**Hand-over after the visit: self-propelled sensor vehicle for breeding plots**

The customer is a university research group that measures cereal and maize breeding trials. They will build the vehicle themselves for their own experiments, two a year at most. Today people walk the plots with hand instruments. They want one driver in a closed cab to scan 1,500 plots in an eight-hour day. A plot with its alley is 8 m long.

**The field**
- Wheel lanes lie between 1.75 m and 3.0 m apart, centre to centre. The vehicle must fit any of them and change over without tools.
- Crops stand up to 1.8 m tall and must pass underneath undamaged.
- The ground is tilled, with slopes up to 15 %. Between trials they want 10 km/h.
- Expect dust, rain and days of 35 °C. The computers tolerate 50 °C.

**The instruments**
- They own cameras, a spectral imager and distance sensors that look down, and want 40 kg in reserve for later ones.
- The lower edge of this group must go anywhere from 0.35 m to 1.9 m above ground, follow the crop at 200 mm/s, and shift sideways by 0.75 m. Changing sunlight spoils the readings.
- Two measuring light curtains, each with a 480 mm field, look sideways through the stand close to the ground. They must survive touching it.
- Instruments, computers and controls run on 24 V, 600 W in all.

**Limits**
- Mass 5 t, length 6 m, height 3.5 m when lowered for transport.
- Access to ISO 4254-1: first step no higher than 550 mm.
- Anyone at any corner must be able to stop it. It must stay put and stay up without power.

**Money**
This is a premium special machine. Good data and a season without breakdowns count for more than price, but the group repairs it in its own workshop and wants parts that can be remade singly.

# The design

**What the plots ask for**

1,500 plots of 8 m are 12 km. At 0.8 m/s that takes 4.2 h and leaves nearly half the day for turning. With driver and reserve sensors I count 4,640 kg, or 11.4 kN a wheel. On tilled soil I allow 10 % rolling drag. A 15 % slope then needs 45.5 kN × 0.25 = 11.4 kN of pull.

**A portal on four legs**

An ordinary tractor cannot pass over a 1.8 m crop, so the vehicle is a portal with the crop between its wheels. Legs fixed at full height would be simpler, but the roof would always stand at 4.05 m, against 3.5 m allowed. So each leg telescopes by 900 mm.

The sensors hang between the axles, 160 mm ahead of the middle. A bump under the front wheels lifts them by 57 % of its height. On a boom 1.5 m ahead of the front axle it would be 162 %.

**Changing the track**

Each wheel moves 625 mm outward on two square tubes, 88.9 × 12.7, in sleeves of the axle box. Left and right tubes lie side by side, so each can use the full width. They run on acetal pads with shims, which take up tube tolerance and later wear. A 63/36 cylinder pulls with 27 kN at 130 bar while the vehicle rolls.

The price is an overhang. The left front leg stands 403 mm behind its first tube, and the tubes are 435 mm apart, so that tube carries 1.93 × 11.4 = 22 kN. The pads sit on the tube's inner end and travel with it, so at every track it bends with 17.4 kNm where they begin. On a section modulus of 76 cm³ that is 230 MPa, and about as much at the peg holes further in. The tubes are S355.

**Legs that lift and steer**

A 63 mm lift cylinder gives 40 kN at 130 bar, enough for two legs to carry the vehicle at 22.8 kN each. Load-holding valves keep it up without power.

The front sliding tube, 114.3 × 9.53, is ground to 114 mm and chromed, and runs in bronze with 0.25 mm of play. At full lift its lowest guide is 1.75 m above ground. A quarter of the rated pull (3.3 kN) and the wheel's 230 mm offset together bend it with 6.3 kNm, or 85 MPa. The rear legs do not steer, so rectangular tubes on acetal pads do there.

A tie rod cannot follow 1,250 mm of track change. Each front leg therefore has its own steering cylinder, and hoses link the two rod sides. Turning a standing wheel with its brake off takes about 0.7 × 11.4 kN × 0.085 m of scrub and 0.1 × 11.4 kN × 0.23 m of drag, 0.94 kNm in all. The two cylinders share the pump's 180 bar, which leaves each wheel 1.5 kNm at full lock.

The whole outer tube turns in two thin taper roller bearings. Their journals are bonded and pinned on, because a weld would pull at the fits.

**Drive without shafts**

Shafts would have to telescope both with the track and with the lift. Hydraulic wheel motors need only hoses. Four motors of 1.7 kNm on a 515 mm radius pull 13.2 kN. A 53 cm³ pump at 2,800 rpm would turn 560 cm³ motors at 66 rpm; with leakage I count on 60, which is 11.6 km/h. Each motor has a spring-applied brake. A 45 kW diesel drives the pumps.

**Holding the sensors over the crop**

The instruments stand on the deck of an aluminium box and look down inside a black PP skirt, lit by two lamps. One slide for the whole height range would need rods about 550 mm longer. The box therefore travels 1,000 mm and the legs do the rest.

A ball screw carries it, and two 30 mm rods in ball bushes guide it. A 750 W servo drives the 25 × 10 screw through a 2:1 belt: 3,000 rpm gives 250 mm/s. Allowing 120 kg, the load is 1.2 kN. The motor's 2.4 Nm gives about 2.5 kN after losses. If the belt breaks, a 5 Nm brake on the screw itself holds the 1.9 Nm.

The module slides sideways by 850 mm on four acetal shoes. A Tr28 × 5 screw moves it and locks by itself.

The curtains sit on two bars 300 mm apart, their fields overlapping by 5 mm. A rigid bar would yield at about 2.6 kN on its foot, and the vehicle pushes with 13.2 kN. These ride up by as much as 100 mm on track rollers, trail back by up to 20° and drop into their pocket again.

**Cab, landing and power**

The cab stands on four rubber mounts with through bolts, which hold it even if the rubber fails. A landing with rails leads to the door. The ladder folds up for work and then closes the landing. A 30 A buffered supply feeds the 24 V side. With 150 W in the data cabinet and 40 m³/h of filtered air, which carries 12.8 W/K, the inside rises by about 12 K.

**Making two a year**

Tubes are sawn, plates laser-cut, sheet folded, and frames welded, in S355 or S235 for the vehicle and aluminium for the sensor module and the ladder. Any of them can be remade singly. Heat distorts fits, so the steering bearings' and wheel motors' seats are left 3 mm under size and bored after welding. Each steering tube and its cap are reamed together for six pins and stay a matched pair. The ASA roof is thermoformed and needs a form tool; I accept that for one light, ribbed shell. Engine, pumps, motors, cylinders, wheels, bearings, screws and electronics are bought, except for the valve driver board, which is our own.

**Hoses that follow every movement**

Each wheel's hoses hang in an arc, with its stop button's lead among them. The front bundles are 1,650 mm long from the carrier and need 1,470 mm at full lift. Five steel pipes along the right frame rail carry oil to and from the front. Cables reach the control cabinet through a split entry, plugs on.

**Assembly and service**

Frame and axle boxes come first, then carriers, legs and wheels. Power unit, cabinets and cab follow. The module is lowered into its cage, and both go into the frame together. Pipes, hoses and cables close the job. A hatch opens on fillers and filters, sleeves and front legs have grease nipples, and a lid on each rear leg opens on the lift cylinder's unions.

**Check against the brief**

The model that follows lacks the changes asked for below; it must not be released without them.

- Lanes 1.75 to 3.0 m: met in reach, 3.0 − 2 × 0.625 = 1.75 m. The force isn't shown: the overhang presses the front left leg's pads with about 200 kN in all, so friction of 0.14 would take the cylinder's whole 27 kN. It has to be measured, with the tyre's side drag, and the cylinders enlarged to suit.
- Crop 1.8 m: met by the vehicle, whose lowest point over the crop is a hose bundle, at about 2.08 m at full lift. The curtain bars still hang to 0.91 m, on the slides asked for below to the ground, and comb through the stand; damage there is to be tested.
- Curtains close to the ground: missed once the legs lift, for the bars rise with them. Each bar with its rollers needs a slim powered slide, worked from the cab, that makes up the legs' 900 mm and draws in before they come down; its strength has to be worked out.
- 1,500 plots a day: the driving time fits; turning is to be tested, and so is whether the fuel tank's 45 l last eight hours.
- 15 % slope: pull met by calculation, 13.2 against 11.4 kN; strength missed at full lift, as noted below. Tipping: met at rest, for even a centre of gravity at roof height, 4.05 m, would shift by 0.61 m, against 0.875 m of half track; bends and bumps have to be worked out. 10 km/h: 11.6 km/h, to be tested.
- Sensor edge 0.35 to 1.9 m: met, 0.29 to 2.18 m. Following: met, 250 mm/s. Sideways: met at full track, 850 mm; missed at narrower ones, where the module stays centred. The controller must allow what clears the wheels and their hoses there; how much has to be worked out, and a shortfall put to the group.
- 40 kg reserve: met, 120 kg with it need 1.2 of the drive's 2.5 kN. 24 V, 600 W: met, 720 W.
- Sunlight, dust, rain and ground contact: to be tested; contact in reverse: kept off over rises of up to 160 mm, missed over higher ones, as noted below.
- Computers under 50 °C: not shown. The 47 °C reckoned leave out sun and a clogged filter; with these the fan's size has to be worked out.
- Cab at 35 °C: not shown. It has a blower but no cooling, for driver or panel PC; the sun's heat through the glass must decide on an air conditioner.
- Mass: 4.5 t estimated without the changes asked for, to be weighed with them. Length: met, 5.42 m with the row marker. Height: met, 3.18 m with the box fully up.
- First step: met, 543 mm with the legs drawn in; missed at full lift. The rest of ISO 4254-1 is to be checked.
- Stopping: met in the cab, and at each wheel at any lift. On the legs the buttons would be 2.55 m up at full lift, so they stand on uprights on the crop dividers, which stay down and run round the outside of the wheels: 1.08 m above ground. They reach 88 mm further out than the dividers; whether plants press or hide them, or are hurt by them, has to be tried.
- Without power: load-holding valves keep it up; the brakes' hold on a slope is to be tested.
- Good data, and a season without breakdowns: not shown. The box's sway, on rods that hang 1.14 m free when it is fully down, and the slide tubes' fatigue at the peg holes have to be worked out.
- Cost: not costed.

**What I accept**

- A wheel that takes double load would bring its slide tube past yield, at any track. Nothing senses the wheels' loads, so rough ground must be taken slowly, and the strain measured. Larger slide tubes and sleeves, in axle boxes and beams made to suit, must carry double load, even on the slope below; their size has to be worked out, and they add weight.
- Nose down on a 15 % slope at full lift, each wheel's 1.7 kN acts 2.26 m below the slide tubes. That adds 1.7 × 2.26 / 0.435 = 8.8 kN to the worst tube, which then bears about 310 MPa. The load that shifts downhill can take it past yield, so slopes need the legs low until the tubes are larger.
- The steering angles suit legs about 1.4 m apart. At full track, where they are 2.54 m apart, the tyres scrub in tight turns.
- The box reaches 600 mm right of centre but only 250 mm left.
- The curtain bars cannot swing forward, and backing onto them would bend them. The controller therefore blocks reverse until all four legs are 150 mm out. The bars' feet, 10 mm up with the legs drawn in, then hang at 160 mm, against the 100 mm that they can ride up. Over rougher ground the driver lifts the legs further before reversing; at full lift, where the legs can rise no further, the slides must draw the bars up first. As the slides can let the bars down at any lift, the controller must then count their travel too, and block reverse until the feet hang at 160 mm.
- At full lift the lowest rung is 1.44 m up. Four more rungs, 225 mm apart on two pull-down sections, must bring it to 0.54 m, just above the tip of the crop divider; how the sections slide, lock and fold up with the ladder has to be worked out.
- Ladder and mirror keep the vehicle about 3.0 m wide even at the narrowest track.

design.py (build123d, millimetres) builds the pieces and their assembly, and ends with product, the parts list, where each made piece names the folder of its shop programs. Its other words: bodies: what moves as one, the first standing still; joins: how the copies of a body hold; joints: a tree, each at 0 in the pose drawn; stops: copies that meet at the end of a range; loops: pins that close a linkage; couples: gears, screws, belts and cables; rolls: how it runs on the floor; cables: drawn only; order: each copy with the way it comes from, and how far; show: about six seconds of the product at work; along: threaded on before the wire is fixed; carries: the load of its use; yearly: how many are made in a year; spec: the ratings, loads, sizes and flows of such a product; drives: what moves each axis; tools: tool points with their payload; tolerances: datums, sizes and fits that matter, by piece. Part 1 of 8:

FILE: design.py
"""Self-propelled field phenotyping vehicle: a high-clearance tool carrier with a sensor module between its axles."""

import functools
import math
from collections import defaultdict
from contextlib import contextmanager

from build123d import *


# ---------------------------------------------------------------- stock
T2, T2_3, T2_7, T3, T5, T6, T10, T13, T16, T19, T38 = 1.52, 2.28, 2.66, 3.04, 4.76, 6.35, 9.53, 12.7, 15.88, 19.05, 38.1  # sheet and plate gauges
CLEAR = {3: 3.4, 4: 4.5, 5: 5.5, 6: 6.6, 8: 9, 10: 11, 12: 13.5, 16: 17.5}  # clearance holes
PITCH = {3: 0.5, 4: 0.7, 5: 0.8, 6: 1, 8: 1.25, 10: 1.5, 12: 1.75, 16: 2}  # coarse threads
WELD_GAP = 0.4  # round a tube in a cut hole
BORE_STOCK = 3  # on the diameter of a seat that is bored after welding
STEEL, MILD, ALU, ALU_SHEET = "structural steel S355", "mild steel S235", "aluminium 6061-T6", "aluminium 5052-H32"
GREY, GREEN, WHITE, BLACK, PALE, YELLOW = "#454c52 paint", "#17903f paint", "#f2f2f0 paint", "#1b1c1e paint", "#c4c8c2 paint", "#e3b321 paint"

# ---------------------------------------------------------------- axes
WHEELBASE, TRACK, TYRE_D, TYRE_W = 2420, 3000, 1030, 240
WHEEL_Z, WHEEL_OFFSET = TYRE_D / 2, 230  # the tyre's middle lies this far outside its leg
LEG_Y = TRACK / 2 - WHEEL_OFFSET
TRACK_STROKE, LIFT_STROKE, RAISED = 625, 900, 330
CASTER, LOCK, OUTER_LOCK = 2, 35, 26.5  # the inner wheel of a turn, and the outer one
OFFSET_TRAVEL, BOX_TRAVEL, BOX_RAISED = 850, 1000, 400

# ---------------------------------------------------------------- central frame and axle boxes
FRAME_Z, FRAME_Y, RAIL = 1600, 1095, (76.2, 177.8, 6.35)  # tubes are (width, height, wall)
AXLE_Z, FRAME_TOP = FRAME_Z + RAIL[1] / 2, FRAME_Z + RAIL[1]
AXLE_X = {"front": 1005, "rear": -890}  # where the cheeks begin; places in an axle box count from there
FLANGE, FLANGE_BOLTS = (170, 220), (110, 90)
FRAME_X = (AXLE_X["rear"] + 2 * T19, AXLE_X["front"] - 2 * T19)
CHEEK_Y, CHEEK_L, CHORD_W = 470, 1145, 63.5
CHEEK_H, NECK_WINDOW, NECK_WINDOW_X = RAIL[1] - 2 * T13, (120, 100), (130, 310)  # the post between the windows carries the shear when the chassis twists
SLEEVE, SLEEVE_L, SLIDE, SLIDE_L = (120.65, 120.65, 9.53), 1120, (88.9, 88.9, 12.7), 1275
SLIDE_X, SLIDE_PITCH, SLIDE_PROUD = {-1: 487, 1: 608}, 435, 3  # the first slide tube of each side
TRACK_RAM_X, RAM_HOLE, SLEEVE_GAP = {-1: 725, 1: 805}, (100, 80), 0.3
PAD_PLAY, SHIM_T, PEG_D, PEG_L, PEG_TIGHT = 0.4, T2, 20, 7.5, 0.1  # each shim is picked from 0.3 to 2.66 to suit the measured tubes, and later the wear
SLIDE_PAD, SLIDE_PAD_AT, PEG_FROM_END = (470, 50, (SLEEVE[0] - SLIDE[0]) / 2 - SLEEVE[2] - PAD_PLAY - SHIM_T), 255, 160
LUG, LUG_REACH, LUG_GAP = (70, 28), 45, 31  # lug: width, nose radius
BEAM, BEAM_END = (101.6, 139.7, 6.35), 1155
PIN_D, PIN_PLAY, PIN_HEAD, PIN_TIP = 25, 0.1, (34, 6), 4
CLIP_T, CLIP_W, CLIP_LUG, CLIP_GROOVE, CLIP_PLAY = 1.2, 3, (4.4, 4, 4.2, 2), (23.9, 1.3), 1.2  # DIN 471 25 x 1.2; lug: height, width, gap, hole
SHORT_GRIP = LUG_GAP + 2 * T13
TRACK_RAM = dict(bore=63, rod=36, tube=73, stroke=TRACK_STROKE, eye=(50, 30))
TRACK_RAM_OPEN = LEG_Y - BEAM[0] / 2 + CHEEK_Y - T19 / 2 - 2 * LUG_REACH
TRACK_RAM["closed"] = TRACK_RAM_OPEN - TRACK_STROKE
PISTON_L, RAM_BASE, RAM_NECK = 45, 55, 30

# ---------------------------------------------------------------- legs: heights count from the wheel's axis
LEG_BOTTOM, FOOT_PIN_H = 665, 200
FOOT_W, FOOT_BOTTOM, FOOT_TOP, FOOT_FLOOR, FOOT_BACK = 300, -150, 265, 135, 80
INNER_TUBE, INNER_TOP = (114.3, 9.53), 1575  # round tubes are (diameter, wall)
GROUND_D, GROUND_H = 114, 295  # from this height up, where bush and wiper run, the front sliding tube is ground before it is chromed
INNER_BOTTOM, PLATE_Y = FOOT_FLOOR + T13, INNER_TUBE[0] / 2
FOOT_GRIP = INNER_TUBE[0] + T19
MOTOR_SPIGOT, MOTOR_PCD, MOTOR_BACK, MOTOR_NOSE, HUB_FACE = 190, 225, 170, 170, 193
STUD_PCD, STUD_D, PILOT_D, DISC_T = 205, 18, 161, 10  # six-stud wheel flange 205 / 161
RIM_SEAT, RIM_FLANGE, RIM_WELL, RIM_W, RIM_T = 305, 330, 272, 203, 5  # radii and width of the rim W8 x 24
DISC_HOLES, TREAD_LUGS, LUG_HEIGHT = (410, 20), 19, 32
TREAD_BAR = [(-14, 0, 470, 514.9), (58, -6.5, 462, 513), (113, -9.5, 446, 503)]  # across, trail in degrees, root and top radius
DIVIDER_TUBE, DIVIDER_H, DIVIDER_R, DIVIDER_Y, DIVIDER_FOOT, DIVIDER_BOLTS = (22.225, 4), -55, 60, 25, (50, 100), 70
DIVIDER_OUT, DIVIDER_KNEE, DIVIDER_TIP, DIVIDER_TAIL, DIVIDER_STAY, DIVIDER_STAY_X = 390, 560, 900, -200, (15.875, 2), 545
DIVIDER_PATH = [(FOOT_W / 2 + T10, DIVIDER_Y, 0), (DIVIDER_KNEE + 40, DIVIDER_Y, 0), (DIVIDER_TIP, WHEEL_OFFSET, 0), (DIVIDER_KNEE + 40, DIVIDER_OUT, 0), (DIVIDER_TAIL, DIVIDER_OUT, 0)]
LIFT_RAM = dict(bore=63, rod=45, tube=73, stroke=LIFT_STROKE, eye=(50, 56), barrel=1090)
REAR_RAM = dict(bore=63, rod=50, tube=76, stroke=LIFT_STROKE, eye=(50, 96), barrel=1700)  # pinned at both ends: a stop tube in the long barrel keeps it from buckling

STEER_TUBE, STEER_TOP = (152.4, 9.53), 2060  # cold-drawn cylinder tube, sold with its bore honed to H8
STEER_BORE = STEER_TUBE[0] - 2 * STEER_TUBE[1]
HEAD_H, HEAD_W, HEAD_FRONT, HEAD_BACK, HEAD_BEND = (1000, 1610), 260, 175, -10, 12
HEAD_FLANGE, HEAD_BOLTS = (200, 250), (110, 192)
HEAD_PIN, HEAD_PINS = (20, 40), [(0, y) for y in (-HEAD_BOLTS[1] / 2, HEAD_BOLTS[1] / 2)]  # the pins carry the leg's sideways moment
BEAM_H = (AXLE_Z - WHEEL_Z) / math.cos(math.radians(CASTER)) - (HEAD_FRONT + T19) * math.tan(math.radians(CASTER))
BEARING, CUP_W, CUP_SEAT, SEAT_SHOULDER, SEAT_TIGHT = (165.1, 215.9, 26.2), 20.6, 25, 200, 0.08  # taper roller bearing L433749 / L433710
JOURNAL_FLANGE, JOURNAL_SKIRT, JOURNAL_SEAT = (220, 8), (178, 36), 24
UPPER_JOURNAL_H, UPPER_JOURNAL, UPPER_SEAT, THREAD_RELIEF = 1585, (165, 60, 3), (165.06, 20), (160.5, 5)  # thread M165 x 3, over a sliding seat for the cone
JOURNAL_BORE, BEARING_NUT, NUT_SLOT = STEER_TUBE[0] + 0.2, (210, 26), (16, 7)  # the journals are bored to suit the measured tube; the nut is a KM33
UPPER_SKIRT, RING_PIN, RING_PINS, PIN_SUNK = (164.5, 40), 16, (6, 30), 0.7  # journals and cap sit on reamed pins, so that no weld pulls at a fit; pins: count, and angle from the keys
LOWER_PIN_L, UPPER_PIN_L, CAP_PIN_L, CAP_PIN_DEPTH = 20, 14, 32, 26
LOWER_JOURNAL_H, LOWER_PIN_AT, UPPER_PIN_AT = HEAD_H[0] + CUP_SEAT - BEARING[2], -JOURNAL_FLANGE[1] - JOURNAL_SKIRT[1] / 2, -UPPER_SKIRT[1] / 2
KEY, KEY_H, KEY_SCREWS, KEY_SINK = (25.4, 6.35), (970, 2014), (1128, 1240, 1352, 1464, 1744, 1856, 1968), 12  # the heads stand in a row on the leg's back; a second key faces the first, on countersunk screws
KEY_PIN, KEY_PIN_L, KEY_PINS = 16, 16, range(988, 2000, 56)  # the pins carry the steering torque, the screws only draw the keys on
KEY_BACK, KEY_PLAY, KEY_FLOOR = math.sqrt((STEER_BORE / 2) ** 2 - (KEY[0] / 2) ** 2), 0.4, 1.5
GUIDE_L, GUIDE_SPIGOT, GUIDE_BORE, GUIDE_PIN, GUIDE_PINS, SLIDE_PLAY, BORE_PLAY = 100, 50, 78, 16, 6, 0.25, 0.4  # on the chromed tube, and in the measured bore
BUSH_L, BUSH_LIP, BUSH_SCREW_H = 80, 20, 40
WIPER_RING, GREASE_H, GREASE_GROOVE, GUIDE_GREASE_H = (127, 8), 60, (4, 1.5), 1950  # the guide head is greased with the leg drawn in
STRAP, STRAP_HEAD, LEG_STRAP_H, BEAM_STRAP_X = (7.6, 1.4), (10, 11, 6.5), 1890, 1685
CAP_SPIGOT, CAP_LIP, CAP_BOSS, CAP_BORE, ROD_NECK, CAP_SCREW_H = 45, 15, (105, 65), 30.5, 30, 24
ARM_H, ARM_L, ARM_NOSE, ARM_TOE = STEER_TOP + CAP_LIP, 220, 28, 30  # the arms toe in, so that equal strokes turn the inner wheel further than the outer
CAP_TOP, ROD_NUT, LOAD_VALVE = ARM_H + CAP_BOSS[1], (46, 24), (105, 80, 100)
STRUT, STRUT_X, STRUT_Y, STRUT_LEAN, ANCHOR = (127, 127, 9.53), 88, 535, 35, (-85, 590)  # y counts inboard
STRUT_L = (STRUT_Y - HEAD_W / 2) / math.sin(math.radians(STRUT_LEAN))
STRUT_NECK, HEAD_RIB_H, HEAD_RIB_HOLE = 45, 1384, 180  # the strut's upper wall ends on the bearing plate, its lower wall on the rib
PIN_BOSS = (44.45, 30)  # lengthens the seats of the steering pins
STEER_GRIP = SHORT_GRIP + PIN_BOSS[1] - 0.9  # the eye has a play of its own
STEER_RAM = dict(bore=40, rod=25, tube=50, stroke=205, eye=(45, SHORT_GRIP - T19 - 1), closed=390)
LINK_VALVE, LINK_VALVE_Y, LINK_VALVE_SCREWS = (60, 110, 70), -60, 150
HOLDING_VALVE = (62, 40, 70)  # on each steering cylinder: height over its axis, width, length

COLUMN, COLUMN_TOP, REAR_INNER, REAR_INNER_TOP = (165.1, 152.4, 6.35), 2430, (127, 114.3, 7.94), 1960
LEG_PAD, LEG_PAD_AT, TOP_PIN_H = (680, 80, (COLUMN[0] - REAR_INNER[0]) / 2 - COLUMN[2] - PAD_PLAY - SHIM_T), 1605, 2370
COLLAR_RIM, GUSSET, HOSE_H = 12, (90, 120), TOP_PIN_H + 10
COLUMN_LID, COLUMN_LID_SCREWS, COLUMN_LID_DROP = (175, 36), 90, 16  # the lid comes off for the lift cylinder's unions
REAR_BEAM_START = WHEELBASE / 2 + COLUMN[0] / 2 + AXLE_X["rear"]
REAR_BEAM_L = SLIDE_X[-1] + SLIDE_X[1] + SLIDE_PITCH - 2 * REAR_BEAM_START
FRONT_BEAM_START = WHEELBASE / 2 + (HEAD_FRONT + T19) * math.cos(math.radians(CASTER)) - BEAM_H * math.sin(math.radians(CASTER)) - AXLE_X["front"]
REFLECTOR, REAR_REFLECTOR_H, FRONT_REFLECTOR_H, STOP_H = (100, 46, 8), 875, 1075, 560
STOP_BOX, STOP_SCREWS, JUNCTION_BOX, JUNCTION_H = (68, 68, 52), 48, (60, 80, 40), 1295
STOP_POST = STOP_H + STOP_BOX[1] / 2 - DIVIDER_H - DIVIDER_TUBE[0] / 2  # stands on the crop divider, so that the stop button stays in reach at any lift
JUNCTION_X, HEAD_REFLECTOR_X, BEAM_REFLECTOR_X, ROD_END = 110, 45, {"front": {-1: 1810, 1: 1810}, "rear": {-1: -1855, 1: -1895}}, CAP_TOP + ROD_NUT[1] + 25
END_PLATE, END_SCREWS, DUCT, DUCT_H = (120, 200), 110, (63.5, 50.8, 3.18), (1370, 2070)

# ---------------------------------------------------------------- oil pipes and marker
PIPE, PIPE_PITCH, PIPE_COUNT, PIPE_R, PIPE_END_Y = (19.05, 2.5), 28, 5, 40, -860
PIPE_FAN, UNION = 7.5, (36, 20, 50)  # each pipe is turned up so much more than the one below, which sets the unions 59 apart; union: across flats, on the pipe and beyond it
PIPE_Y = -FRAME_Y - PIPE[0] / 2
PIPE_PATH = [(FRAME_X[0] - PIPE_R, PIPE_END_Y, 0), (FRAME_X[0] - PIPE_R, PIPE_Y, 0), (FRAME_X[1] + PIPE_R, PIPE_Y, 0), (FRAME_X[1] + PIPE_R, PIPE_END_Y, 0)]
CLAMP_X, CLAMP_SCREWS, PIPE_CLAMP = (-620, 40, 700), 150, (32, 172)
BOOM, BOOM_L, MARKER_X, MARKER_ROD, MARKER_Z = (28.575, 2), 1010, 3070, (15.875, 1.5), (460, 2200)
MARKER_CLAMP, MARKER_OFFSET, BOOM_BORE = (38, 76.2, 44.45), 27, 28.8

# ---------------------------------------------------------------- cage
CAGE_TUBE, CAGE_X, CAGE_Y, CAGE_Z = (76.2, 76.2, 4.76), (-680, 790), 975, (1745, 2640)  # the posts' middles, foot and head
CAGE_SIZE, CAGE_L = CAGE_TUBE[0], CAGE_X[1] - CAGE_X[0]
SEAT_X, SEAT = (-480, 460), (110, 60)
CAGE_GUSSET, CORNER_BRACE, BRACE_LEG, CROSS_BRACE = (110, 180), (38.1, 38.1, 3.18), 210, (38.1, 6.35)
CROSS_BRACE_Z, CAGE_REFLECTOR_Z, CAGE_PORT_Z = (2000, 2600), 1950, 2200
TIE_X, TIE_D = (-85, 190), 38.1
RUNWAY, RUNWAY_TOP = (50.8, 50.8, 6.35), 2376
RUNWAY_X = (CAGE_X[0] + (CAGE_SIZE + RUNWAY[0]) / 2, CAGE_X[1] - (CAGE_SIZE + RUNWAY[0]) / 2)
LEAD_X, LEAD_D, LEAD_PITCH, LEAD_JOURNAL, LEAD_END, LEAD_NUT_Y, LEAD_NUT = 50, 28, 5, 20, 1100, -450, (42, 72, 58)  # Tr28 x 5, whose nut passes over the journals; nut: body, flange, bolt circle
PILLOW_H, PILLOW_BOLTS, PILLOW_FOOT = 33.3, 95, 14  # UCP204
LEAD_Z = CAGE_Z[1] - T13 - PILLOW_H
TORQUE_ARM, HOLLOW_SHAFT, SHAFT_SCREW_AT, LEAD_FLAT = (CAGE_Z[1] + CAGE_SIZE / 2 - LEAD_Z, 8), (34, 78), 70, 9  # the offset motor rides on the screw's end

# ---------------------------------------------------------------- module and measuring box
MODULE_BEAM, MODULE_POST, MODULE_X, MODULE_Y = (50.8, 76.2, 4.76), (50.8, 50.8, 4.76), (-638, 748), (-905, 20)
SHOE_LIP, SHOE_SLOT, SHOE_WEB, SHOE_PLAY, SHOE_SCREWS = 9, 40, 50, 0.6, (13, 37)
MODULE_Z, MODULE_CROSS_X, POST_X, POST_Z = RUNWAY_TOP + SHOE_LIP, (-375, 240, 490), (-375, 300), 1800
MODULE_TOP = MODULE_Z + MODULE_BEAM[1]
SHOE_SCREW_X = [x + inward * (RUNWAY[0] / 2 + SHOE_PLAY + z) for x, inward in zip(RUNWAY_X, (1, -1)) for z in SHOE_SCREWS]
RUNWAY_STOPS = (MODULE_Y[0] - MODULE_BEAM[0] / 2 - 5, MODULE_Y[1] + OFFSET_TRAVEL + MODULE_BEAM[0] / 2 + 5)  # the heads of two M6 screws
BOX_X, BOX_Y, BOX, BOX_R, BOX_Z, SHADE_T, SHADE_DROP = 160, -600, (956, 616), 60, (1030, 1590), 2, 15
BOX_POST, BOX_POST_X, SHADE_SCREW_Z, SHADE_SEAM = (38.1, 38.1, 4.76), 380, (1080, 1500), 18
GUIDES, GUIDE_TUBE, GUIDE_BOTTOM, GUIDE_ROD, GUIDE_TOP = [(-410, 200), (410, -200)], (88.9, 3.18), 1790, 30, 2897  # from the box's middle
GUIDE_ROD_L = GUIDE_TOP - BOX_Z[0] - T10
BALL_BUSH, BALL_BUSH_FLANGE, BALL_BUSH_PCD, COLLAR = (45, 64), (74, 10), 60, (45, 16)  # LMF30, and DIN 705 collars
DECK_TOP, PUSH_X, PUSH_TUBE, NUT_Z, NUT_HOUSING = BOX_Z[1] + T10, 205, (44.45, 3.18), 2330, (68, 78)
NUT_RELIEF = (40.6, 35)  # keeps the ball nut's seat away from the push tube's weld
PUSH_BOTTOM, STEADY = 1185, (PUSH_TUBE[0] - 2 * PUSH_TUBE[1] - 0.8, 16)  # the tube shuts in the screw and steadies its tip
BALL_SCREW_D, BALL_LEAD, BALL_NUT, BALL_NUT_PCD, BALL_SHOULDER, BALL_THREAD = 25, 10, (40, 73, 62, 12), 51, 2960, 1125
SCREW_BRAKE, BRAKE_KEY = (84, 38), (6, 28)  # holds the box without the belt
TOWER, TOWER_TOP, TOWER_BASE, TOWER_SCREWS = (160, 120), 3050, (200, 200), (150, 168)
SUPPORT_SCREWS, SERVO, SERVO_PILOT, SERVO_SCREWS, SERVO_SHAFT, SCREW_END = 54, (80, 185), 70, 63.6, 14, 15
BELT_PITCH, BELT_W, PULLEY_TEETH, BELT_CENTRES, PULLEY_Z = 5, 15, (20, 40), 149.15, TOWER_TOP + 16  # HTD 5M, 450 long
GUARD, GUARD_EAR, BELT_SET = (250, 96, 50), 24, 1.25  # the servo is set so far either way to tension the belt
SWITCH_REACH, SWITCH_GAP, SWITCH_Z, SWITCH_POST = 24, 2, 2910, (36, 44, 24)  # post: width, height, height of the switch
BAR, BAR_X, BAR_GAP, BAR_Z, BAR_LEAN, BAR_BOLT_Z, BAR_PITCH = (76.2, 25.4, 4.76), -540, 300, (350, 2090), 2, 1730, 100
BAR_BOLTS = [BAR_BOLT_Z - BAR_Z[0] + k * BAR_PITCH for k in (0, 2)]
BAR_RIDE, BAR_BUSH, BAR_PLAY, BAR_ROLLER = 100, (19.05, 4), 0.25, (10, 30, 15)  # a bar that meets the ground rides up on two track rollers NATR10
BAR_SWING, BAR_POCKET, BAR_FLANK, BAR_KEEPER = 20, 25, 10, 56  # at 40 N on the foot the lower roller climbs out of its pocket, and the bar trails
CURTAIN, CURTAIN_FIELD, CURTAIN_SCREWS, BAR_PORT, BAR_FINGER = (30, 25, 600), 480, 576, 1690, 30
CURTAIN_AT = {-1: 310, 1: 310 + CURTAIN_FIELD - 5}  # on the rear face and on the front one, so that the two fields overlap by a beam
SENSORS = {  # size, lens hole, screw pitch along x, places on the deck
    "Triangulation sensor": ((90, 36, 110), 26, 70, [(-200, -140), (-200, 0), (-200, 140)]),
    "Reflex camera": ((130, 100, 80), 72, 110, [(-50, -130)]),
    "Special camera": ((70, 50, 70), 38, 56, [(-50, 20), (-50, 150)]),
    "Spectral imager": ((130, 110, 240), 56, 100, [(205, -190)]),
}
ULTRASONIC_AT, DECK_LAMPS, DECK_PORTS = [(-330, -140), (-330, 0)], [(90, -150), (90, 150)], [(340, -40), (340, 50), (340, 140), (340, 230), (90, 30), (-330, 110)]

# ---------------------------------------------------------------- cabinets: (width, height, depth), and what is screwed to their backs
CABINETS = {"Power": (460, 705, 158), "Control": (292, 705, 158), "Data": (944, 514, 258)}
DOOR_RIM, DOOR_PLAY, DOOR_SCREW_IN, DOOR_SCREW_BACK, CABLE_HOLE, LEAD_HOLE = 30, 1.05, 60, 15, 50, 30  # the rim bears on the heads of rivet nuts
CLINCH_AT, EARTH_AT, CABINET_LUG, LUG_AT = 40, {"Power": (180, -70), "Data": (350, -40)}, 40, (300, 100)  # lugs: above the middle, and from the back
CABINET_SCREWS, ENTRY, ENTRY_AT, ENTRY_WINDOW, ENTRY_SCREWS = {"Power": 340, "Control": 260}, (242, 66, 14), 44, (216, 52), (230, 40)  # the control cabinet's cable entry
ENTRY_WAY, ENTRY_WAYS = 14.5, [(16.5 * column, 16.5 * row) for column in range(-6, 7) for row in (-1, 0, 1)]
AERIAL_AT, MAIN_SWITCH_AT, MAIN_SWITCH_SCREWS = (110, 80), 75, [(-33, -33), (33, 33)]
VENTS, VENT_PITCH, FILTER_T, FILTER_LAP = {"Power": ((0, -130), 7, 130), "Data": ((360, -90), 5, 260)}, 30, 10, 20  # middle, count and length of the slots
FILTER_FANS, FAN_WINDOW = {"Power": (-1, 280, 68), "Data": (1, 180, 130)}, 92  # high in an end wall: its side, above the middle, and from the back
FILTER_FAN, FAN_CLAW, CLAW_GRIP, CLAW_PLAY = (116, 12, 60), (14, 20, 1.5), 0.7, 0.2  # the louvre's side and thickness, and the depth behind it; claw: width, length, thickness
UNITS = {  # size, cabinet, places
    "Inverter": ((280, 300, 110), "Power", [(0, 120)]),
    "Buffered supply": ((300, 130, 120), "Power", [(0, -180)]),
    "Safety relay": ((90, 100, 110), "Control", [(0, 220)]),
    "Fuse box": ((180, 70, 60), "Control", [(0, 115)]),
    "Vehicle controller": ((180, 140, 50), "Control", [(0, -190)]),
    "Industrial PC": ((110, 230, 180), "Data", [(-10, 90), (130, 90)]),
    "Network switch": ((160, 60, 100), "Data", [(60, -150)]),
    "Fieldbus terminals": ((150, 100, 70), "Data", [(-180, 150), (-180, -80)]),
    "Servo drive": ((90, 240, 200), "Data", [(270, 60)]),
}
BOARD, BOARD_HOLES, BOARD_AT, STANDOFF_H = (120, 80), (110, 70), (0, 20), 10
SHELF_Z, SHELF_X, SHELF_Y, SHELF_STUB, STUB_X = 1879, (-2075, -1300), (-1262, -1137), (76.2, 50.8, 3.18), (-1950, -1520)
CONTROL_X = -WHEELBASE / 2 - COLUMN[0] / 2 - T13 - CABINETS["Control"][0] / 2  # a lug lies between column and cabinet, and between the cabinets
CABINET_X, DATA_X, DATA_Z = {"Power": CONTROL_X - T13 - (CABINETS["Control"][0] + CABINETS["Power"][0]) / 2, "Control": CONTROL_X}, -105, POST_Z + MODULE_POST[1] + 4
DATA_SCREWS = [(x - DATA_X, y) for x in POST_X for y in (-200, 200)]

# ---------------------------------------------------------------- cab
MOUNT, CAB_RISE, CAB_MOUNT_X = (75, 50), 50, (1500, 2095)  # rubber mounts
CUSHION, CUSHION_SPIGOT, REBOUND, MOUNT_SLEEVE, MOUNT_WASHER = (60, CAB_RISE - T19), 38, 22, (25.4, 4), 64  # bolt, sleeve and washer keep the cab if the rubber fails
MOUNT_BEARER, MOUNT_GRIP = 100, T5 + T19  # a bearer from cross rail to cross rail lies on the floor over each pair of mounts
CAB_TUBE, CAB_Y, FLOOR_Z, CAB_TOP = (50.8, 50.8, 4.76), 850, FRAME_TOP + CAB_RISE, 3310
CAB_SIZE, FLOOR_TOP = CAB_TUBE[0], FLOOR_Z + T5
SILL_TOP, PILLAR_Y, DECK_Z = FLOOR_TOP + CAB_SIZE, CAB_Y - CAB_SIZE / 2, CAB_TOP + CAB_SIZE
REAR_PILLAR, PILLAR_R = [(1440, 0, SILL_TOP), (1440, 0, 2190), (1265, 0, 2975), (1265, 0, CAB_TOP)], 300
REAR_LEAN = math.degrees(math.atan((REAR_PILLAR[1][0] - REAR_PILLAR[2][0]) / (REAR_PILLAR[2][2] - REAR_PILLAR[1][2])))
FRONT_FOOT, RAKE, FRONT_SILL_X, WAIST_Z, WAIST, DOOR_POST_X = 2275, 15, 2170, 2640, (31.75, 31.75, 2.5), 1840
SCREEN_BULGE, GLASS, BOW_R, BOW_ANGLE, BOW_HALF = 130, 6, (300, 1900, 300), 14, 684
BOW_END, BOW_AHEAD, RAIL_NOSE = PILLAR_Y - CAB_SIZE / 2, 4, 32  # the ends of the bows are bent back square, and butt on sills and top rails
SEAL_T, SEAL_GAP, SEAL_LIP = 4, 5, 16  # under the glass, along its upper and lower edge, and back over the bows
BOW_PATH = [(0, -BOW_END, 0), (0, -BOW_HALF, 0), (BOW_HALF * math.tan(math.radians(BOW_ANGLE)), 0, 0), (0, BOW_HALF, 0), (0, BOW_END, 0)]
SIDE_PANEL = [(1425, 1845), (2280, 1845), (2295, 1940), (2250, 1940), (2030, 2195), (1425, 2195)]
KNOB_X, KNOB_Z = (1470, 1905, 2340), 2690
WINDOW_RAIL, WINDOW_RAIL_R, WINDOW_RAIL_LINE = (15.875, 1.5), 45, [(1385, 0, 2656), (1385, 0, 2760), (1440, 0, 3135), (2010, 0, 3135), (2165, 0, 3290), (2270, 0, 3290), (2420, 0, 2730), (2420, 0, 2656)]
ROOF_X, ROOF_Y, ROOF_CORNER, ROOF_BULGE, ROOF_H, ROOF_CROWN, ROOF_EDGE, ROOF_DRAFT, ROOF_T = (1205, 2880), 890, 120, 140, 108, 11000, 55, 6, 4
RIB_Y, RIB, RIB_EDGE, RIB_DRAFT, VISOR_H, VISOR_HALF, GLUE_LINE = (-650, -230, 230, 650), (1340, 80, 14), 30, 55, 75, 790, 0.15  # the hot sheet needs soft flanks on the ribs
ROOF_BLOCK, ROOF_BLOCK_X, ROOF_SCREW_Y, AIR_INLET_X = (19.05, 76.2, 32), (1400, 1950, 2500), 868, (1530, 1670, 1810, 2090, 2230, 2370)
ROOF_LAMPS, WIPER_AT, BLOWER_SCREWS, ROOF_UNIT_X = [(2800, 500), (2765, 690)], (2846, 70), (440, 400), 1900
MIRROR_TUBE, MIRROR_R, MIRROR_Z, MIRROR_PATH, MIRROR_H, HEADLAMP_Z = (19.05, 3), 60, 3250, [(0, 0, 0), (0, 530, 0), (0, 530, -380)], 3005, 2540
DOOR_TUBE, DOOR_GAP, DOOR_R, HINGE_Z, HINGE_OUT, DOOR_HANDLE = (25.4, 25.4, 2), 7, 80, (2150, 3000), 12, (2330, 2450)
DOOR_REBATE, DOOR_SEAL, SEAL_SQUEEZE, PANE_LEDGE = 18.5, (9.5, 8.6), 2.4, 45  # seal: width, and height with the door shut
LOCK_HOLE, LOCK_SQUARE, TONGUE, TONGUE_AT = 20, 9, (-90, 100, 26), CAB_SIZE - DOOR_TUBE[0] + 0.5  # the tongue turns in behind the pillar
TONGUE_RAMP = (18, 4)  # length and fall of the ramp that draws the door onto its seal
CONSOLE = [(1590, FLOOR_TOP), (1590, 2495), (2095, 2570), (2190, 2450), (2030, 2200), (2030, FLOOR_TOP)]
CONSOLE_Y, CONSOLE_LID = (-785, -550), [(1605, 2150), (1960, 2150), (2100, 2400), (2000, 2535), (1605, 2480)]
CONSOLE_WINDOW, LID_SCREWS, CONSOLE_PAD = ((1650, 1930), (2200, 2410)), [(1820, 2450), (1630, 2175), (1945, 2175)], ((120, 450), 190)
CONSOLE_ENTRY, CONSOLE_EXIT, ROOF_ENTRY, ROOF_EXIT = (1700, -670), (220, -60), (1510, -755), (1380, 740)  # cable holes
SEAT_AT, SEAT_SCREWS, COLUMN_AT, COLUMN_SCREWS = (1720, 0), (300, 400), (2080, 0), (90, 170)
TANK, TANK_Y, TANK_FEET = [(1400, 2135), (1400, FLOOR_TOP + T13), (2210, FLOOR_TOP + T13), (2210, 1940), (2015, 2135)], (-1085, -862), (1520, 2090)
TANK_OUTLET, TANK_SOCKET = (1600, sum(TANK_Y) / 2), (25.4, 12)
TANK_RETURN, TANK_VENT, STAND_PIPE = (1530, -913), (1580, -913), 260
FILLER, FILLER_X, FILLER_IN, FILLER_LEAN, FILLER_L = (76.2, 2), 1465, 45, 42, 135

# ---------------------------------------------------------------- landing and folding ladder at the door, outside the carrier at any track; places are (y, z)
LANDING_X, LANDING_Y, LANDING_HOLES = (1840, 2260), 1425, (20, 75)  # holes for grip and drainage: diameter, pitch
HANGER = [(1340, 1880), (1340, 1830), (1415, 1755), (1415, 1560), (1485, 1560), (1530, 1605), (1530, 1880)]
LADDER_HINGE, LATCH_RISE, STILE_W, STILE_PLAY = (1500, 1640), 110, 50.8, 0.25
RUNG, RUNG_PITCH, RUNG_COUNT = (50.8, 25.4, 3.18), 240, 3  # ISO 4254-1: with the legs drawn in, the first rung is under 550 high
STEP_Z, LANDING_W = FLOOR_TOP - RUNG_PITCH - RUNG[1] / 2, LANDING_X[1] - LANDING_X[0]
RUNGS = [LADDER_HINGE[1] - STEP_Z + (k + 1) * RUNG_PITCH for k in range(RUNG_COUNT)]
GRAB_POST, GRAB_POST_Y, GRAB_POST_Z = (38.1, 3.18), 1440, (1790, 2880)
GUARD_RAIL, GUARD_RAIL_R, KNEE_RAIL_Z, HAND_RAIL_Z, REAR_RAIL_X = (25.4, 3.18), 50, 2340, 2835, 1846  # ISO 4254-1; the front rails go round the door's swing
SHOULDER_SCREW, PLUNGER, PLUNGER_PIN, LATCH_BOSS = (10, 10, 8, 13), (16, 26), (8, 8), 28.575  # ISO 7379: shoulder and thread, each with its length; plunger: thread, and pin with its travel

# ---------------------------------------------------------------- power unit and hood
HOOD_X, HOOD_Y, HOOD_RIM, HOOD_POST, HOOD_RAIL, HOOD_POST_TOP = (-2220, -1010), 500, 85, (38.1, 38.1, 4.76), (38.1, 76.2, 4.76), 2750
BEARER, BEARER_X, HOOD_INSET, LID_RIM = (50.8, 101.6, 4.76), (-1980, -1150), 10, 35
HOOD_Z, HOOD_MIDDLE, HOOD_L = FRAME_TOP + BEARER[1], sum(HOOD_X) / 2, HOOD_X[1] - HOOD_X[0]
HOOD_FLOOR, HOOD_TOP, PANEL_Z, PANEL_SCREW_Z = HOOD_Z + T5, HOOD_POST_TOP + HOOD_RAIL[1], (HOOD_Z + HOOD_RIM + 3, HOOD_POST_TOP - 2), (2020, 2700)
HOOD_POSTS = (HOOD_L - 2 * HOOD_INSET - HOOD_POST[0], 2 * (HOOD_Y - HOOD_INSET) - HOOD_POST[0])
HATCH_X, HATCH_Y, HATCH_R = (-1345, -1180), (-175, 135), 20
HOOD_COVERS, COVER_LAP = {"flap": ((130, 85), (490, 335)), "hatch": ((940, 460), (0, 140))}, 20  # size, and place in the side panel
COWL, COWL_W = [(-1040, 0), (-1130, 155), (-1700, 155), (-1700, 0)], 740
STACK, STACK_AT, STACK_Z = (44.45, 2), (-1200, -415), (2520, 3110)
ENGINE_X, CRANK_Z, ENGINE_FEET, ENGINE_FEET_X = -1440, 2140, (400, 540), -1700  # the bell housing's face
FAN_D, FAN_BACK, FAN_RISE, FAN_GAP, COOLER, COOLER_PORTS = 500, 610, 160, 10, (90, 660, 800), (50, 765)  # the fan's place counts from the bell housing and the crankshaft
FAN_BOX, FAN_BOX_LAP, FAN_BOX_SCREWS, FAN_HUB_HOLE, FAN_SLOT, BAFFLE_GAP = (620, 102), 30, 440, 100, (8, 12), 3  # box: height, depth; slots: width and pitch, ISO 13857
ENGINE_BEARER, ENGINE_STUD, BATTERY, BATTERY_POSTS = (50.8, 960), 20, (306, 173, 200), (240, -55)  # case D31; posts: apart, and across
NUT_PLATE = 38  # tapped M8, welded under the engine deck and the cab floor
PUMP_BOLTS, PUMP_PILOT, PUMP_L, GEAR_PUMP_BOLTS = 146, 101.6, 190, 106  # SAE B and SAE A two-bolt flanges
DRIVE_VALVE, VALVE_SECTIONS, VALVE_PITCH, DECK_EARTH = (100, 240, 160), 8, 28, (-1700, 230)
DECK_UNITS = {  # middle, and the screws from there
    "Drive valve": ((-1095, -10), [(0, y) for y in (-145, 145)]),
    "Cooler pack": ((-2155, 0), [(x, y) for x in (10, 75) for y in (-360, 360)]),
    "Oil tank": ((-1245, 300), [(x, y) for x in (-120, 40) for y in (-140, 140)]),
    "Battery": ((ENGINE_FEET_X, 397), [(x, 0) for x in (-ENGINE_FEET[0] / 2, ENGINE_FEET[0] / 2)]),
    "Valve block": ((-1370, -295), [(0, y) for y in (-135, 135)]),
    "Silencer": ((-1200, -370), [(-10, 95), (95, 10)]),
}

MIDDLE = [(0, 0)]
PX, NX, PY, NY, UP, DOWN = (1, 0, 0), (-1, 0, 0), (0, 1, 0), (0, -1, 0), (0, 0, 1), (0, 0, -1)
CUT, STANDING = Mode.SUBTRACT, (Align.CENTER, Align.CENTER, Align.MIN)


# ================================================================ features that many pieces share
def sin(degrees):
    return math.sin(math.radians(degrees))


def cos(degrees):
    return math.cos(math.radians(degrees))


def tan(degrees):
    return math.tan(math.radians(degrees))


def at(point, z=UP, x=None):
    """A place: the piece's origin at the point, its z and x along these ways."""
    return Location(Plane(point, x or (PY if abs(Vector(z).normalized().X) > 0.9 else PX if abs(Vector(z).X) < 1e-9 else Vector(PY).cross(Vector(z))), z))


def point(place, local=(0, 0, 0)):
    return [round(v, 3) for v in (place * Pos(local)).position]


def way(place, local=UP):
    return [round(v, 6) for v in (place * Pos(local)).position - place.position]


def span(size, middle=0):
    return middle - size / 2, middle + size / 2


def corners(length, width):
    return [(x, y) for x in span(length) for y in span(width)]


def circle_of(diameter, count, start=0):
    return [(diameter / 2 * cos(start + 360 * k / count), diameter / 2 * sin(start + 360 * k / count)) for k in range(count)]


def block(x, y, z, mode=Mode.ADD, round_by=0, along=None):
    """A block between bounds, with all its edges rounded, or those along an axis."""
    shape = Solid.make_box(abs(x[1] - x[0]), abs(y[1] - y[0]), abs(z[1] - z[0]), Plane((min(x), min(y), min(z))))
    add(shape.fillet(round_by, shape.edges().filter_by(along) if along else shape.edges()) if round_by else shape, mode=mode)


def boss(diameter, start, way, length, mode=Mode.ADD):
    with Locations(at(start, way)):
        Cylinder(diameter / 2, length, align=STANDING, mode=mode)


def drill(diameter, start, way, depth):
    boss(diameter, start, way, depth, CUT)


def tap_blind(size, start, way, depth):
    """A blind thread, with its core hole three pitches deeper."""
    drill(size, start, way, depth)
    drill(size - PITCH[size], start, way, depth + 3 * PITCH[size])


def spots(diameter, points):
    """Round holes in the sketch being drawn."""
    with Locations(*points):
        Circle(diameter / 2, mode=CUT)


def spin(points, mode=Mode.ADD):
    """An outline of (radius, height), revolved about z."""
    with BuildSketch(Plane.XZ) as outline:
        Polygon(*points, align=None)
    revolve(outline.sketch, Axis.Z, mode=mode)


def slab(points, y, round_by=0, mode=Mode.ADD):
    """An outline of (x, z), extruded between two values of y."""
    with BuildSketch(Plane.XZ.offset(-min(y))) as outline:
        Polygon(*points, align=None)
        if round_by:
            fillet(outline.vertices(), round_by)
    extrude(outline.sketch, amount=abs(y[1] - y[0]), dir=PY, mode=mode)


def section_of(section, plane=Plane.XY):
    """The cross section of a round tube (diameter, wall) or a box tube (width, height, wall)."""
    with BuildSketch(plane) as ring:
        if len(section) == 2:
            Circle(section[0] / 2)
            if section[1]:
                Circle(section[0] / 2 - section[1], mode=CUT)
        else:
            width, height, wall = section
            RectangleRounded(width, height, 1.5 * wall)
            RectangleRounded(width - 2 * wall, height - 2 * wall, 0.5 * wall, mode=CUT)
    return ring.sketch


def tube(section, length, start=0, end=0):
    """A length of tube along z. A mitre moves its end by tan(mitre) times x."""
    with BuildPart() as piece:
        extrude(section_of(section, Plane.XY.offset(-section[0])), amount=length + 2 * section[0])
        split(bisect_by=Plane((0, 0, 0), z_dir=(-sin(start), 0, cos(start))), keep=Keep.TOP)
        split(bisect_by=Plane((0, 0, length), z_dir=(-sin(end), 0, cos(end))), keep=Keep.BOTTOM)
    return piece.part


def rounded_path(points, radii):
    """Straights and arcs along the points, with a radius at each corner."""
    points, edges = [Vector(p) for p in points], []
    last = points[0]
    for before, corner, after, radius in zip(points, points[1:], points[2:], radii):
        into, out = (corner - before).normalized(), (after - corner).normalized()
        back = radius * tan(into.get_angle(out) / 2)
        edges += [Edge.make_line(last, corner - into * back), Edge.make_tangent_arc(corner - into * back, into, corner + out * back)]
        last = corner + out * back
    return [*edges, Edge.make_line(last, points[-1])]


def bent(section, points, radius):
    """Tube or rod bent along the points, with one radius, or with one for each corner."""
    heading = Vector(points[1]) - Vector(points[0])
    toward = heading.cross(Vector(points[2]) - Vector(points[1])).cross(heading)
    with BuildPart() as piece:
        sweep(section_of(section, Plane(points[0], toward, heading)), Wire(rounded_path(points, radius if isinstance(radius, tuple) else [radius] * len(points))))
    return piece.part


def fold(points, width, thickness, radius, plane=Plane.XZ):
    """Sheet folded along an outline in the plane. The metal lies left of the outline; the radius is the inner one."""
    points = [Vector(p) for p in points]
    lefts = [Vector(UP).cross(b - a).normalized() for a, b in zip(points, points[1:])]
    other = [p + (a + b) * (thickness / (1 + a.dot(b))) for p, a, b in zip(points, [lefts[0], *lefts], [*lefts, lefts[-1]])]
    outer = [a.cross(b).Z > 0 for a, b in zip(lefts, lefts[1:])]
    rim = [*rounded_path(points, [radius + thickness * o for o in outer]), *rounded_path(other, [radius + thickness * (not o) for o in outer]),
           Edge.make_line(points[0], other[0]), Edge.make_line(points[-1], other[-1])]
    extrude(plane * Face(Wire(rim)), amount=width / 2, both=True)


def tray(length, width, depth, thickness):
    """A sheet with four sides folded up, open at the corners; its underside lies on z = 0."""
    relief = 2 * (2 * thickness + 1)
    for size, across, plane in ((length, width, Plane.XZ), (width, length, Plane.YZ)):
        fold([(-size / 2, depth), (-size / 2, 0), (size / 2, 0), (size / 2, depth)], across - relief, thickness, thickness, plane)


def flat(points, thickness, round_by=0, holes=()):
    """A plate with this outline; holes are (diameter, places)."""
    with BuildPart() as plate:
        with BuildSketch() as outline:
            Polygon(*points, align=None)
            if round_by:
                fillet(outline.vertices(), round_by)
            for diameter, where in holes:
                spots(diameter, where)
        extrude(amount=thickness, dir=UP)
    return plate.part


def oblong(x, y):
    return [(x[0], y[0]), (x[1], y[0]), (x[1], y[1]), (x[0], y[1])]


# ================================================================ standard screws and nuts
HEXAGON = {8: (13, 5.3), 10: (16, 6.4), 12: (18, 7.5), 16: (24, 10)}  # ISO 4017: across flats, head height
BUTTON = {3: (5.7, 1.65, 2), 4: (7.6, 2.2, 2.5), 5: (9.5, 2.75, 3), 6: (10.5, 3.3, 4), 8: (14, 4.4, 5)}  # ISO 7380: head, height, key
SOCKET = {4: (7, 3), 5: (8.5, 4), 6: (10, 5), 8: (13, 6), 10: (16, 8), 12: (18, 10)}  # ISO 4762: head, key
LOCK_NUT = {6: (10, 5.2, 7), 8: (13, 6.8, 9.2), 10: (16, 8.4, 11.4)}  # ISO 7040: across flats, height of the hexagon and over the collar
CLINCH, CLINCH_SHANK = {5: (6.4, 8.7, 2), 6: (8.7, 11, 4)}, 0.9  # self-clinching nuts: shank, body, height
WELD_NUT, WASHER, WIDE_WASHER = (14, 6.5), (6.4, 12, 1.6), (8.4, 24, 2)  # DIN 929 M8; ISO 7089 M6; DIN 9021 M8
ROD_WASHER, COUNTERSUNK = (13, 37, 3), {5: (11.2, 3)}  # ISO 7093 M12; ISO 10642: head, key
RIVET_NUT, RIVET_HEAD, RIVET_NECK, RIVET_THREAD = (7, 9.8), (10, 1), 5.6, 5.5  # M5, as set
STANDARD = {"Hexagon bolt": "ISO4017", "Socket screw": "ISO4762", "Button screw": "ISO7380", "Set screw": "ISO4026", "Countersunk screw": "ISO10642"}


def hexagon(flats, height, base=0, mode=Mode.ADD):
    with BuildSketch(Plane.XY.offset(base)) as six:
        RegularPolygon(flats / 2, 6, major_radius=False)
    extrude(six.sketch, amount=height, mode=mode)


def make_screw(kind, size, length):
    with BuildPart() as screw:
        spin([(0, 0), (0, -length), (size / 2 - 0.6, -length), (size / 2, 0.6 - length), (size / 2, 0)])
        if kind == "Hexagon bolt":
            hexagon(*HEXAGON[size])
        elif kind == "Socket screw":
            head, key = SOCKET[size]
            spin([(0, 0), (head / 2, 0), (head / 2, 0.9 * size), (head / 2 - 0.1 * size, size), (0, size)])
            hexagon(key, -0.55 * size, size, CUT)
        elif kind == "Button screw":
            head, height, key = BUTTON[size]
            spin([(0, 0), (head / 2, 0), (head / 2, 0.15 * height), (0.42 * head, 0.55 * height), (0.22 * head + 0.2, height), (0, height)])
            hexagon(key, -0.6 * height, height, CUT)
        elif kind == "Countersunk screw":
            head, key = COUNTERSUNK[size]
            spin([(0, 0), (head / 2, 0), (0, -head / 2)])
            hexagon(key, -2.2, 0, CUT)
        else:
            hexagon(size / 2, -0.4 * size, 0, CUT)
    return screw.part


def make_nut(size, flats, height):
    with BuildPart() as nut:
        hexagon(flats, height)
        drill(size, (0, 0, 0), UP, height)
    return nut.part


def make_lock_nut(size):
    flats, height, top = LOCK_NUT[size]
    with BuildPart() as nut:
        add(make_nut(size, flats, height))
        spin([(size / 2, height), (0.47 * flats, height), (0.4 * flats, top), (size / 2, top)])
    return nut.part


def make_clinch_nut(size):
    shank, body, height = CLINCH[size]
    with BuildPart() as nut:
        spin([(size / 2, -CLINCH_SHANK), (shank / 2, -CLINCH_SHANK), (shank / 2, 0), (body / 2, 0), (body / 2, height), (size / 2, height)])
    return nut.part


def make_weld_nut():
    return make_nut(8, *WELD_NUT)


def washer(bore, outside, thickness):
    return tube((outside, (outside - bore) / 2), thickness)


def make_washer():
    return washer(*WASHER)


def make_wide_washer():
    return washer(*WIDE_WASHER)

def make_rod_washer():
    return washer(*ROD_WASHER)


def make_thumb_screw():
    """DIN 464 M5 x 10; the knurl is left off."""
    with BuildPart() as screw:
        spin([(0, -10), (2, -10), (2.5, -9.5), (2.5, 0), (5, 0), (5, 7.5), (10, 7.5), (10, 11), (9.5, 11.5), (0, 11.5)])
    return screw.part


def make_shoulder_screw():
    """The shoulder's end lies on z = 0."""
    shoulder, length, size, thread = SHOULDER_SCREW
    with BuildPart() as screw:
        spin([(0, -thread), (size / 2 - 0.6, -thread), (size / 2, 0.6 - thread), (size / 2, 0), (shoulder / 2, 0), (shoulder / 2, length), (8, length), (8, length + 6.4), (7.4, length + 7), (0, length + 7)])
        hexagon(5, -4.2, length + 7, CUT)
    return screw.part


def make_grease_nipple():
    """DIN 71412 A, M6."""
    with BuildPart() as nipple:
        spin([(0, -5.5), (2.4, -5.5), (3, -4.9), (3, 3), (2.45, 4.4), (2.45, 5.8), (3.25, 6.8), (3.25, 7.9), (1.6, 10.5), (0, 10.5)])
        hexagon(7, 3)
        drill(2.5, (0, 0, -5.5), UP, 8.5)
    return nipple.part


def make_rivet_nut():
    """Its head lies on the sheet, at z = 0. Setting folds the neck to a collar behind the sheet."""
    (body, length), (head, height), thread = RIVET_NUT, RIVET_HEAD, RIVET_THREAD - RIVET_NUT[1]
    with BuildPart() as nut:
        spin([(2.5, -length), (body / 2, -length), (body / 2, 0), (head / 2, 0), (head / 2, height), (RIVET_NECK / 2, height), (RIVET_NECK / 2, thread), (2.5, thread)])
    return nut.part


# ================================================================ central frame and axle boxes
def make_side_rail():
    return tube(RAIL, FRAME_X[1] - FRAME_X[0] - RAIL[0], 45, -45)


def make_pipe_rail():
    """The right side rail, tapped for the pipe clamps."""
    with BuildPart() as rail:
        add(make_side_rail())
        for x in CLAMP_X:
            for z in span(CLAMP_SCREWS):
                drill(6, (-RAIL[0] / 2, z, x - FRAME_X[0] - RAIL[0] / 2), PX, RAIL[2])
    return rail.part


def make_cross_rail():
    return tube(RAIL, 2 * FRAME_Y - RAIL[0], 45, -45)


def make_frame_flange():
    return flat(oblong(span(FLANGE[0]), span(FLANGE[1])), T19, 20, [(16, corners(*FLANGE_BOLTS))])


def make_axle_flange():
    return flat(oblong(span(FLANGE[0]), span(FLANGE[1])), T19, 20, [(CLEAR[16], corners(*FLANGE_BOLTS))])


def axle_cheek(side):
    with BuildPart() as cheek:
        with BuildSketch():
            Rectangle(CHEEK_L, CHEEK_H, align=(Align.MIN, Align.CENTER))
            with Locations(*[(x, 0) for x in NECK_WINDOW_X]):
                RectangleRounded(*NECK_WINDOW, 25, mode=CUT)
            with Locations(*[((SLIDE_X[-1] + SLIDE_X[1]) / 2 + k * SLIDE_PITCH, 0) for k in (0, 1)]):  # a left and a right sleeve in each window
                RectangleRounded(SLIDE_X[1] - SLIDE_X[-1] + SLEEVE[0] + SLEEVE_GAP, SLEEVE[1] + SLEEVE_GAP, 1.5 * SLEEVE[2], mode=CUT)
            with Locations((TRACK_RAM_X[side], 0)):
                SlotOverall(*RAM_HOLE, rotation=90, mode=CUT)
        extrude(amount=T19)
    return cheek.part


def make_near_axle_cheek():
    return axle_cheek(-1)


def make_far_axle_cheek():
    return axle_cheek(1)


def make_chord():
    return flat(oblong((0, CHEEK_L), span(CHORD_W)), T13)


def make_sleeve():
    """Tapped for a grease nipple above and below, where the loaded pads pass."""
    with BuildPart() as sleeve:
        add(tube(SLEEVE, SLEEVE_L))
        drill(6, (0, -SLEEVE[1] / 2, SLEEVE_L / 2), PY, SLEEVE[1])
    return sleeve.part


def make_ram_lug():
    with BuildPart() as lug:
        with BuildSketch():
            Polygon((-LUG_REACH, -LUG[0] / 2), (0, -LUG[1]), (0, LUG[1]), (-LUG_REACH, LUG[0] / 2), align=None)
            Circle(LUG[1])
            spots(PIN_D, [(0, 0)])
        extrude(amount=T13)
    return lug.part


# ================================================================ carriers
def peg_holes(section, middle, pad):
    for way in (PX, NX, PY, NY):
        for z in span(pad[0] - 2 * PEG_FROM_END, middle):
            drill(PEG_D, (way[0] * section[0] / 2, way[1] * section[1] / 2, z), -Vector(way), section[2])


def make_slide_tube():
    with BuildPart() as slide:
        add(tube(SLIDE, SLIDE_L))
        peg_holes(SLIDE, SLIDE_PAD_AT, SLIDE_PAD)
    return slide.part


def wear_pad(length, width, thickness):
    with BuildPart() as pad:
        Box(length, width, thickness, align=(Align.CENTER, Align.CENTER, Align.MAX))
        with Locations(*[(x, 0) for x in span(length - 2 * PEG_FROM_END)]):
            Cylinder((PEG_D + PEG_TIGHT) / 2, PEG_L, align=STANDING)
        chamfer(pad.edges().group_by(Axis.Z)[-1], 0.5)
    return pad.part


def make_slide_pad():
    return wear_pad(*SLIDE_PAD)


def make_leg_pad():
    return wear_pad(*LEG_PAD)


def pad_shim(length, width, _):
    return flat(oblong(span(length), span(width)), SHIM_T, holes=[(PEG_D + 0.5, [(x, 0) for x in span(length - 2 * PEG_FROM_END)])])


def make_slide_shim():
    return pad_shim(*SLIDE_PAD)


def make_leg_shim():
    return pad_shim(*LEG_PAD)


def carrier_beam(length, first, mitre=0):
    """The beam stands along z, its height along x, with a window through it for each slide tube."""
    with BuildPart() as beam:
        add(tube((BEAM[1], BEAM[0], BEAM[2]), length, mitre))
        with BuildSketch(Plane.XZ):
            with Locations((0, first), (0, first + SLIDE_PITCH)):
                RectangleRounded(SLIDE[0] + WELD_GAP, SLIDE[1] + WELD_GAP, 1.5 * SLIDE[2] + WELD_GAP / 2)
        extrude(amount=BEAM[0], both=True, mode=CUT)
    return beam.part


def make_right_front_beam():
    return carrier_beam(BEAM_END - FRONT_BEAM_START, SLIDE_X[-1] - FRONT_BEAM_START, -CASTER)


def make_left_front_beam():
    return carrier_beam(BEAM_END - FRONT_BEAM_START, SLIDE_X[1] - FRONT_BEAM_START, -CASTER)


def make_rear_beam():
    return carrier_beam(REAR_BEAM_L, SLIDE_X[-1] - REAR_BEAM_START)


def make_beam_end_plate():
    return flat(oblong(span(END_PLATE[0]), span(END_PLATE[1])), T13, 12, [(10, [(0, z) for z in span(END_SCREWS)])])


def strap(inside, reach):
    """A cable tie drawn round this section; its head stands at x = reach."""
    with BuildPart() as tie:
        extrude(offset(inside, STRAP[1], mode=Mode.PRIVATE) - inside, amount=STRAP[0] / 2, both=True)
        block((reach + STRAP[1] / 2, reach + STRAP_HEAD[2]), span(STRAP_HEAD[0]), span(STRAP_HEAD[1]), round_by=1.5)
    return tie.part


def make_leg_strap():
    return strap(Circle(STEER_TUBE[0] / 2), STEER_TUBE[0] / 2)


def make_beam_strap():
    return strap(RectangleRounded(*BEAM[:2], 1.5 * BEAM[2]), BEAM[0] / 2)


# ================================================================ cylinders and pins
def ram_eye(eye, z, way):
    """The cross tube at a cylinder's end, for a pin along x, and the neck behind it."""
    boss(eye[0], (-eye[1] / 2, 0, z), PX, eye[1])
    block(span(min(eye[1], 36)), span(0.7 * eye[0]), (z, z + way * RAM_NECK))
    drill(PIN_D + 0.1, (-eye[1] / 2, 0, z), PX, eye[1])
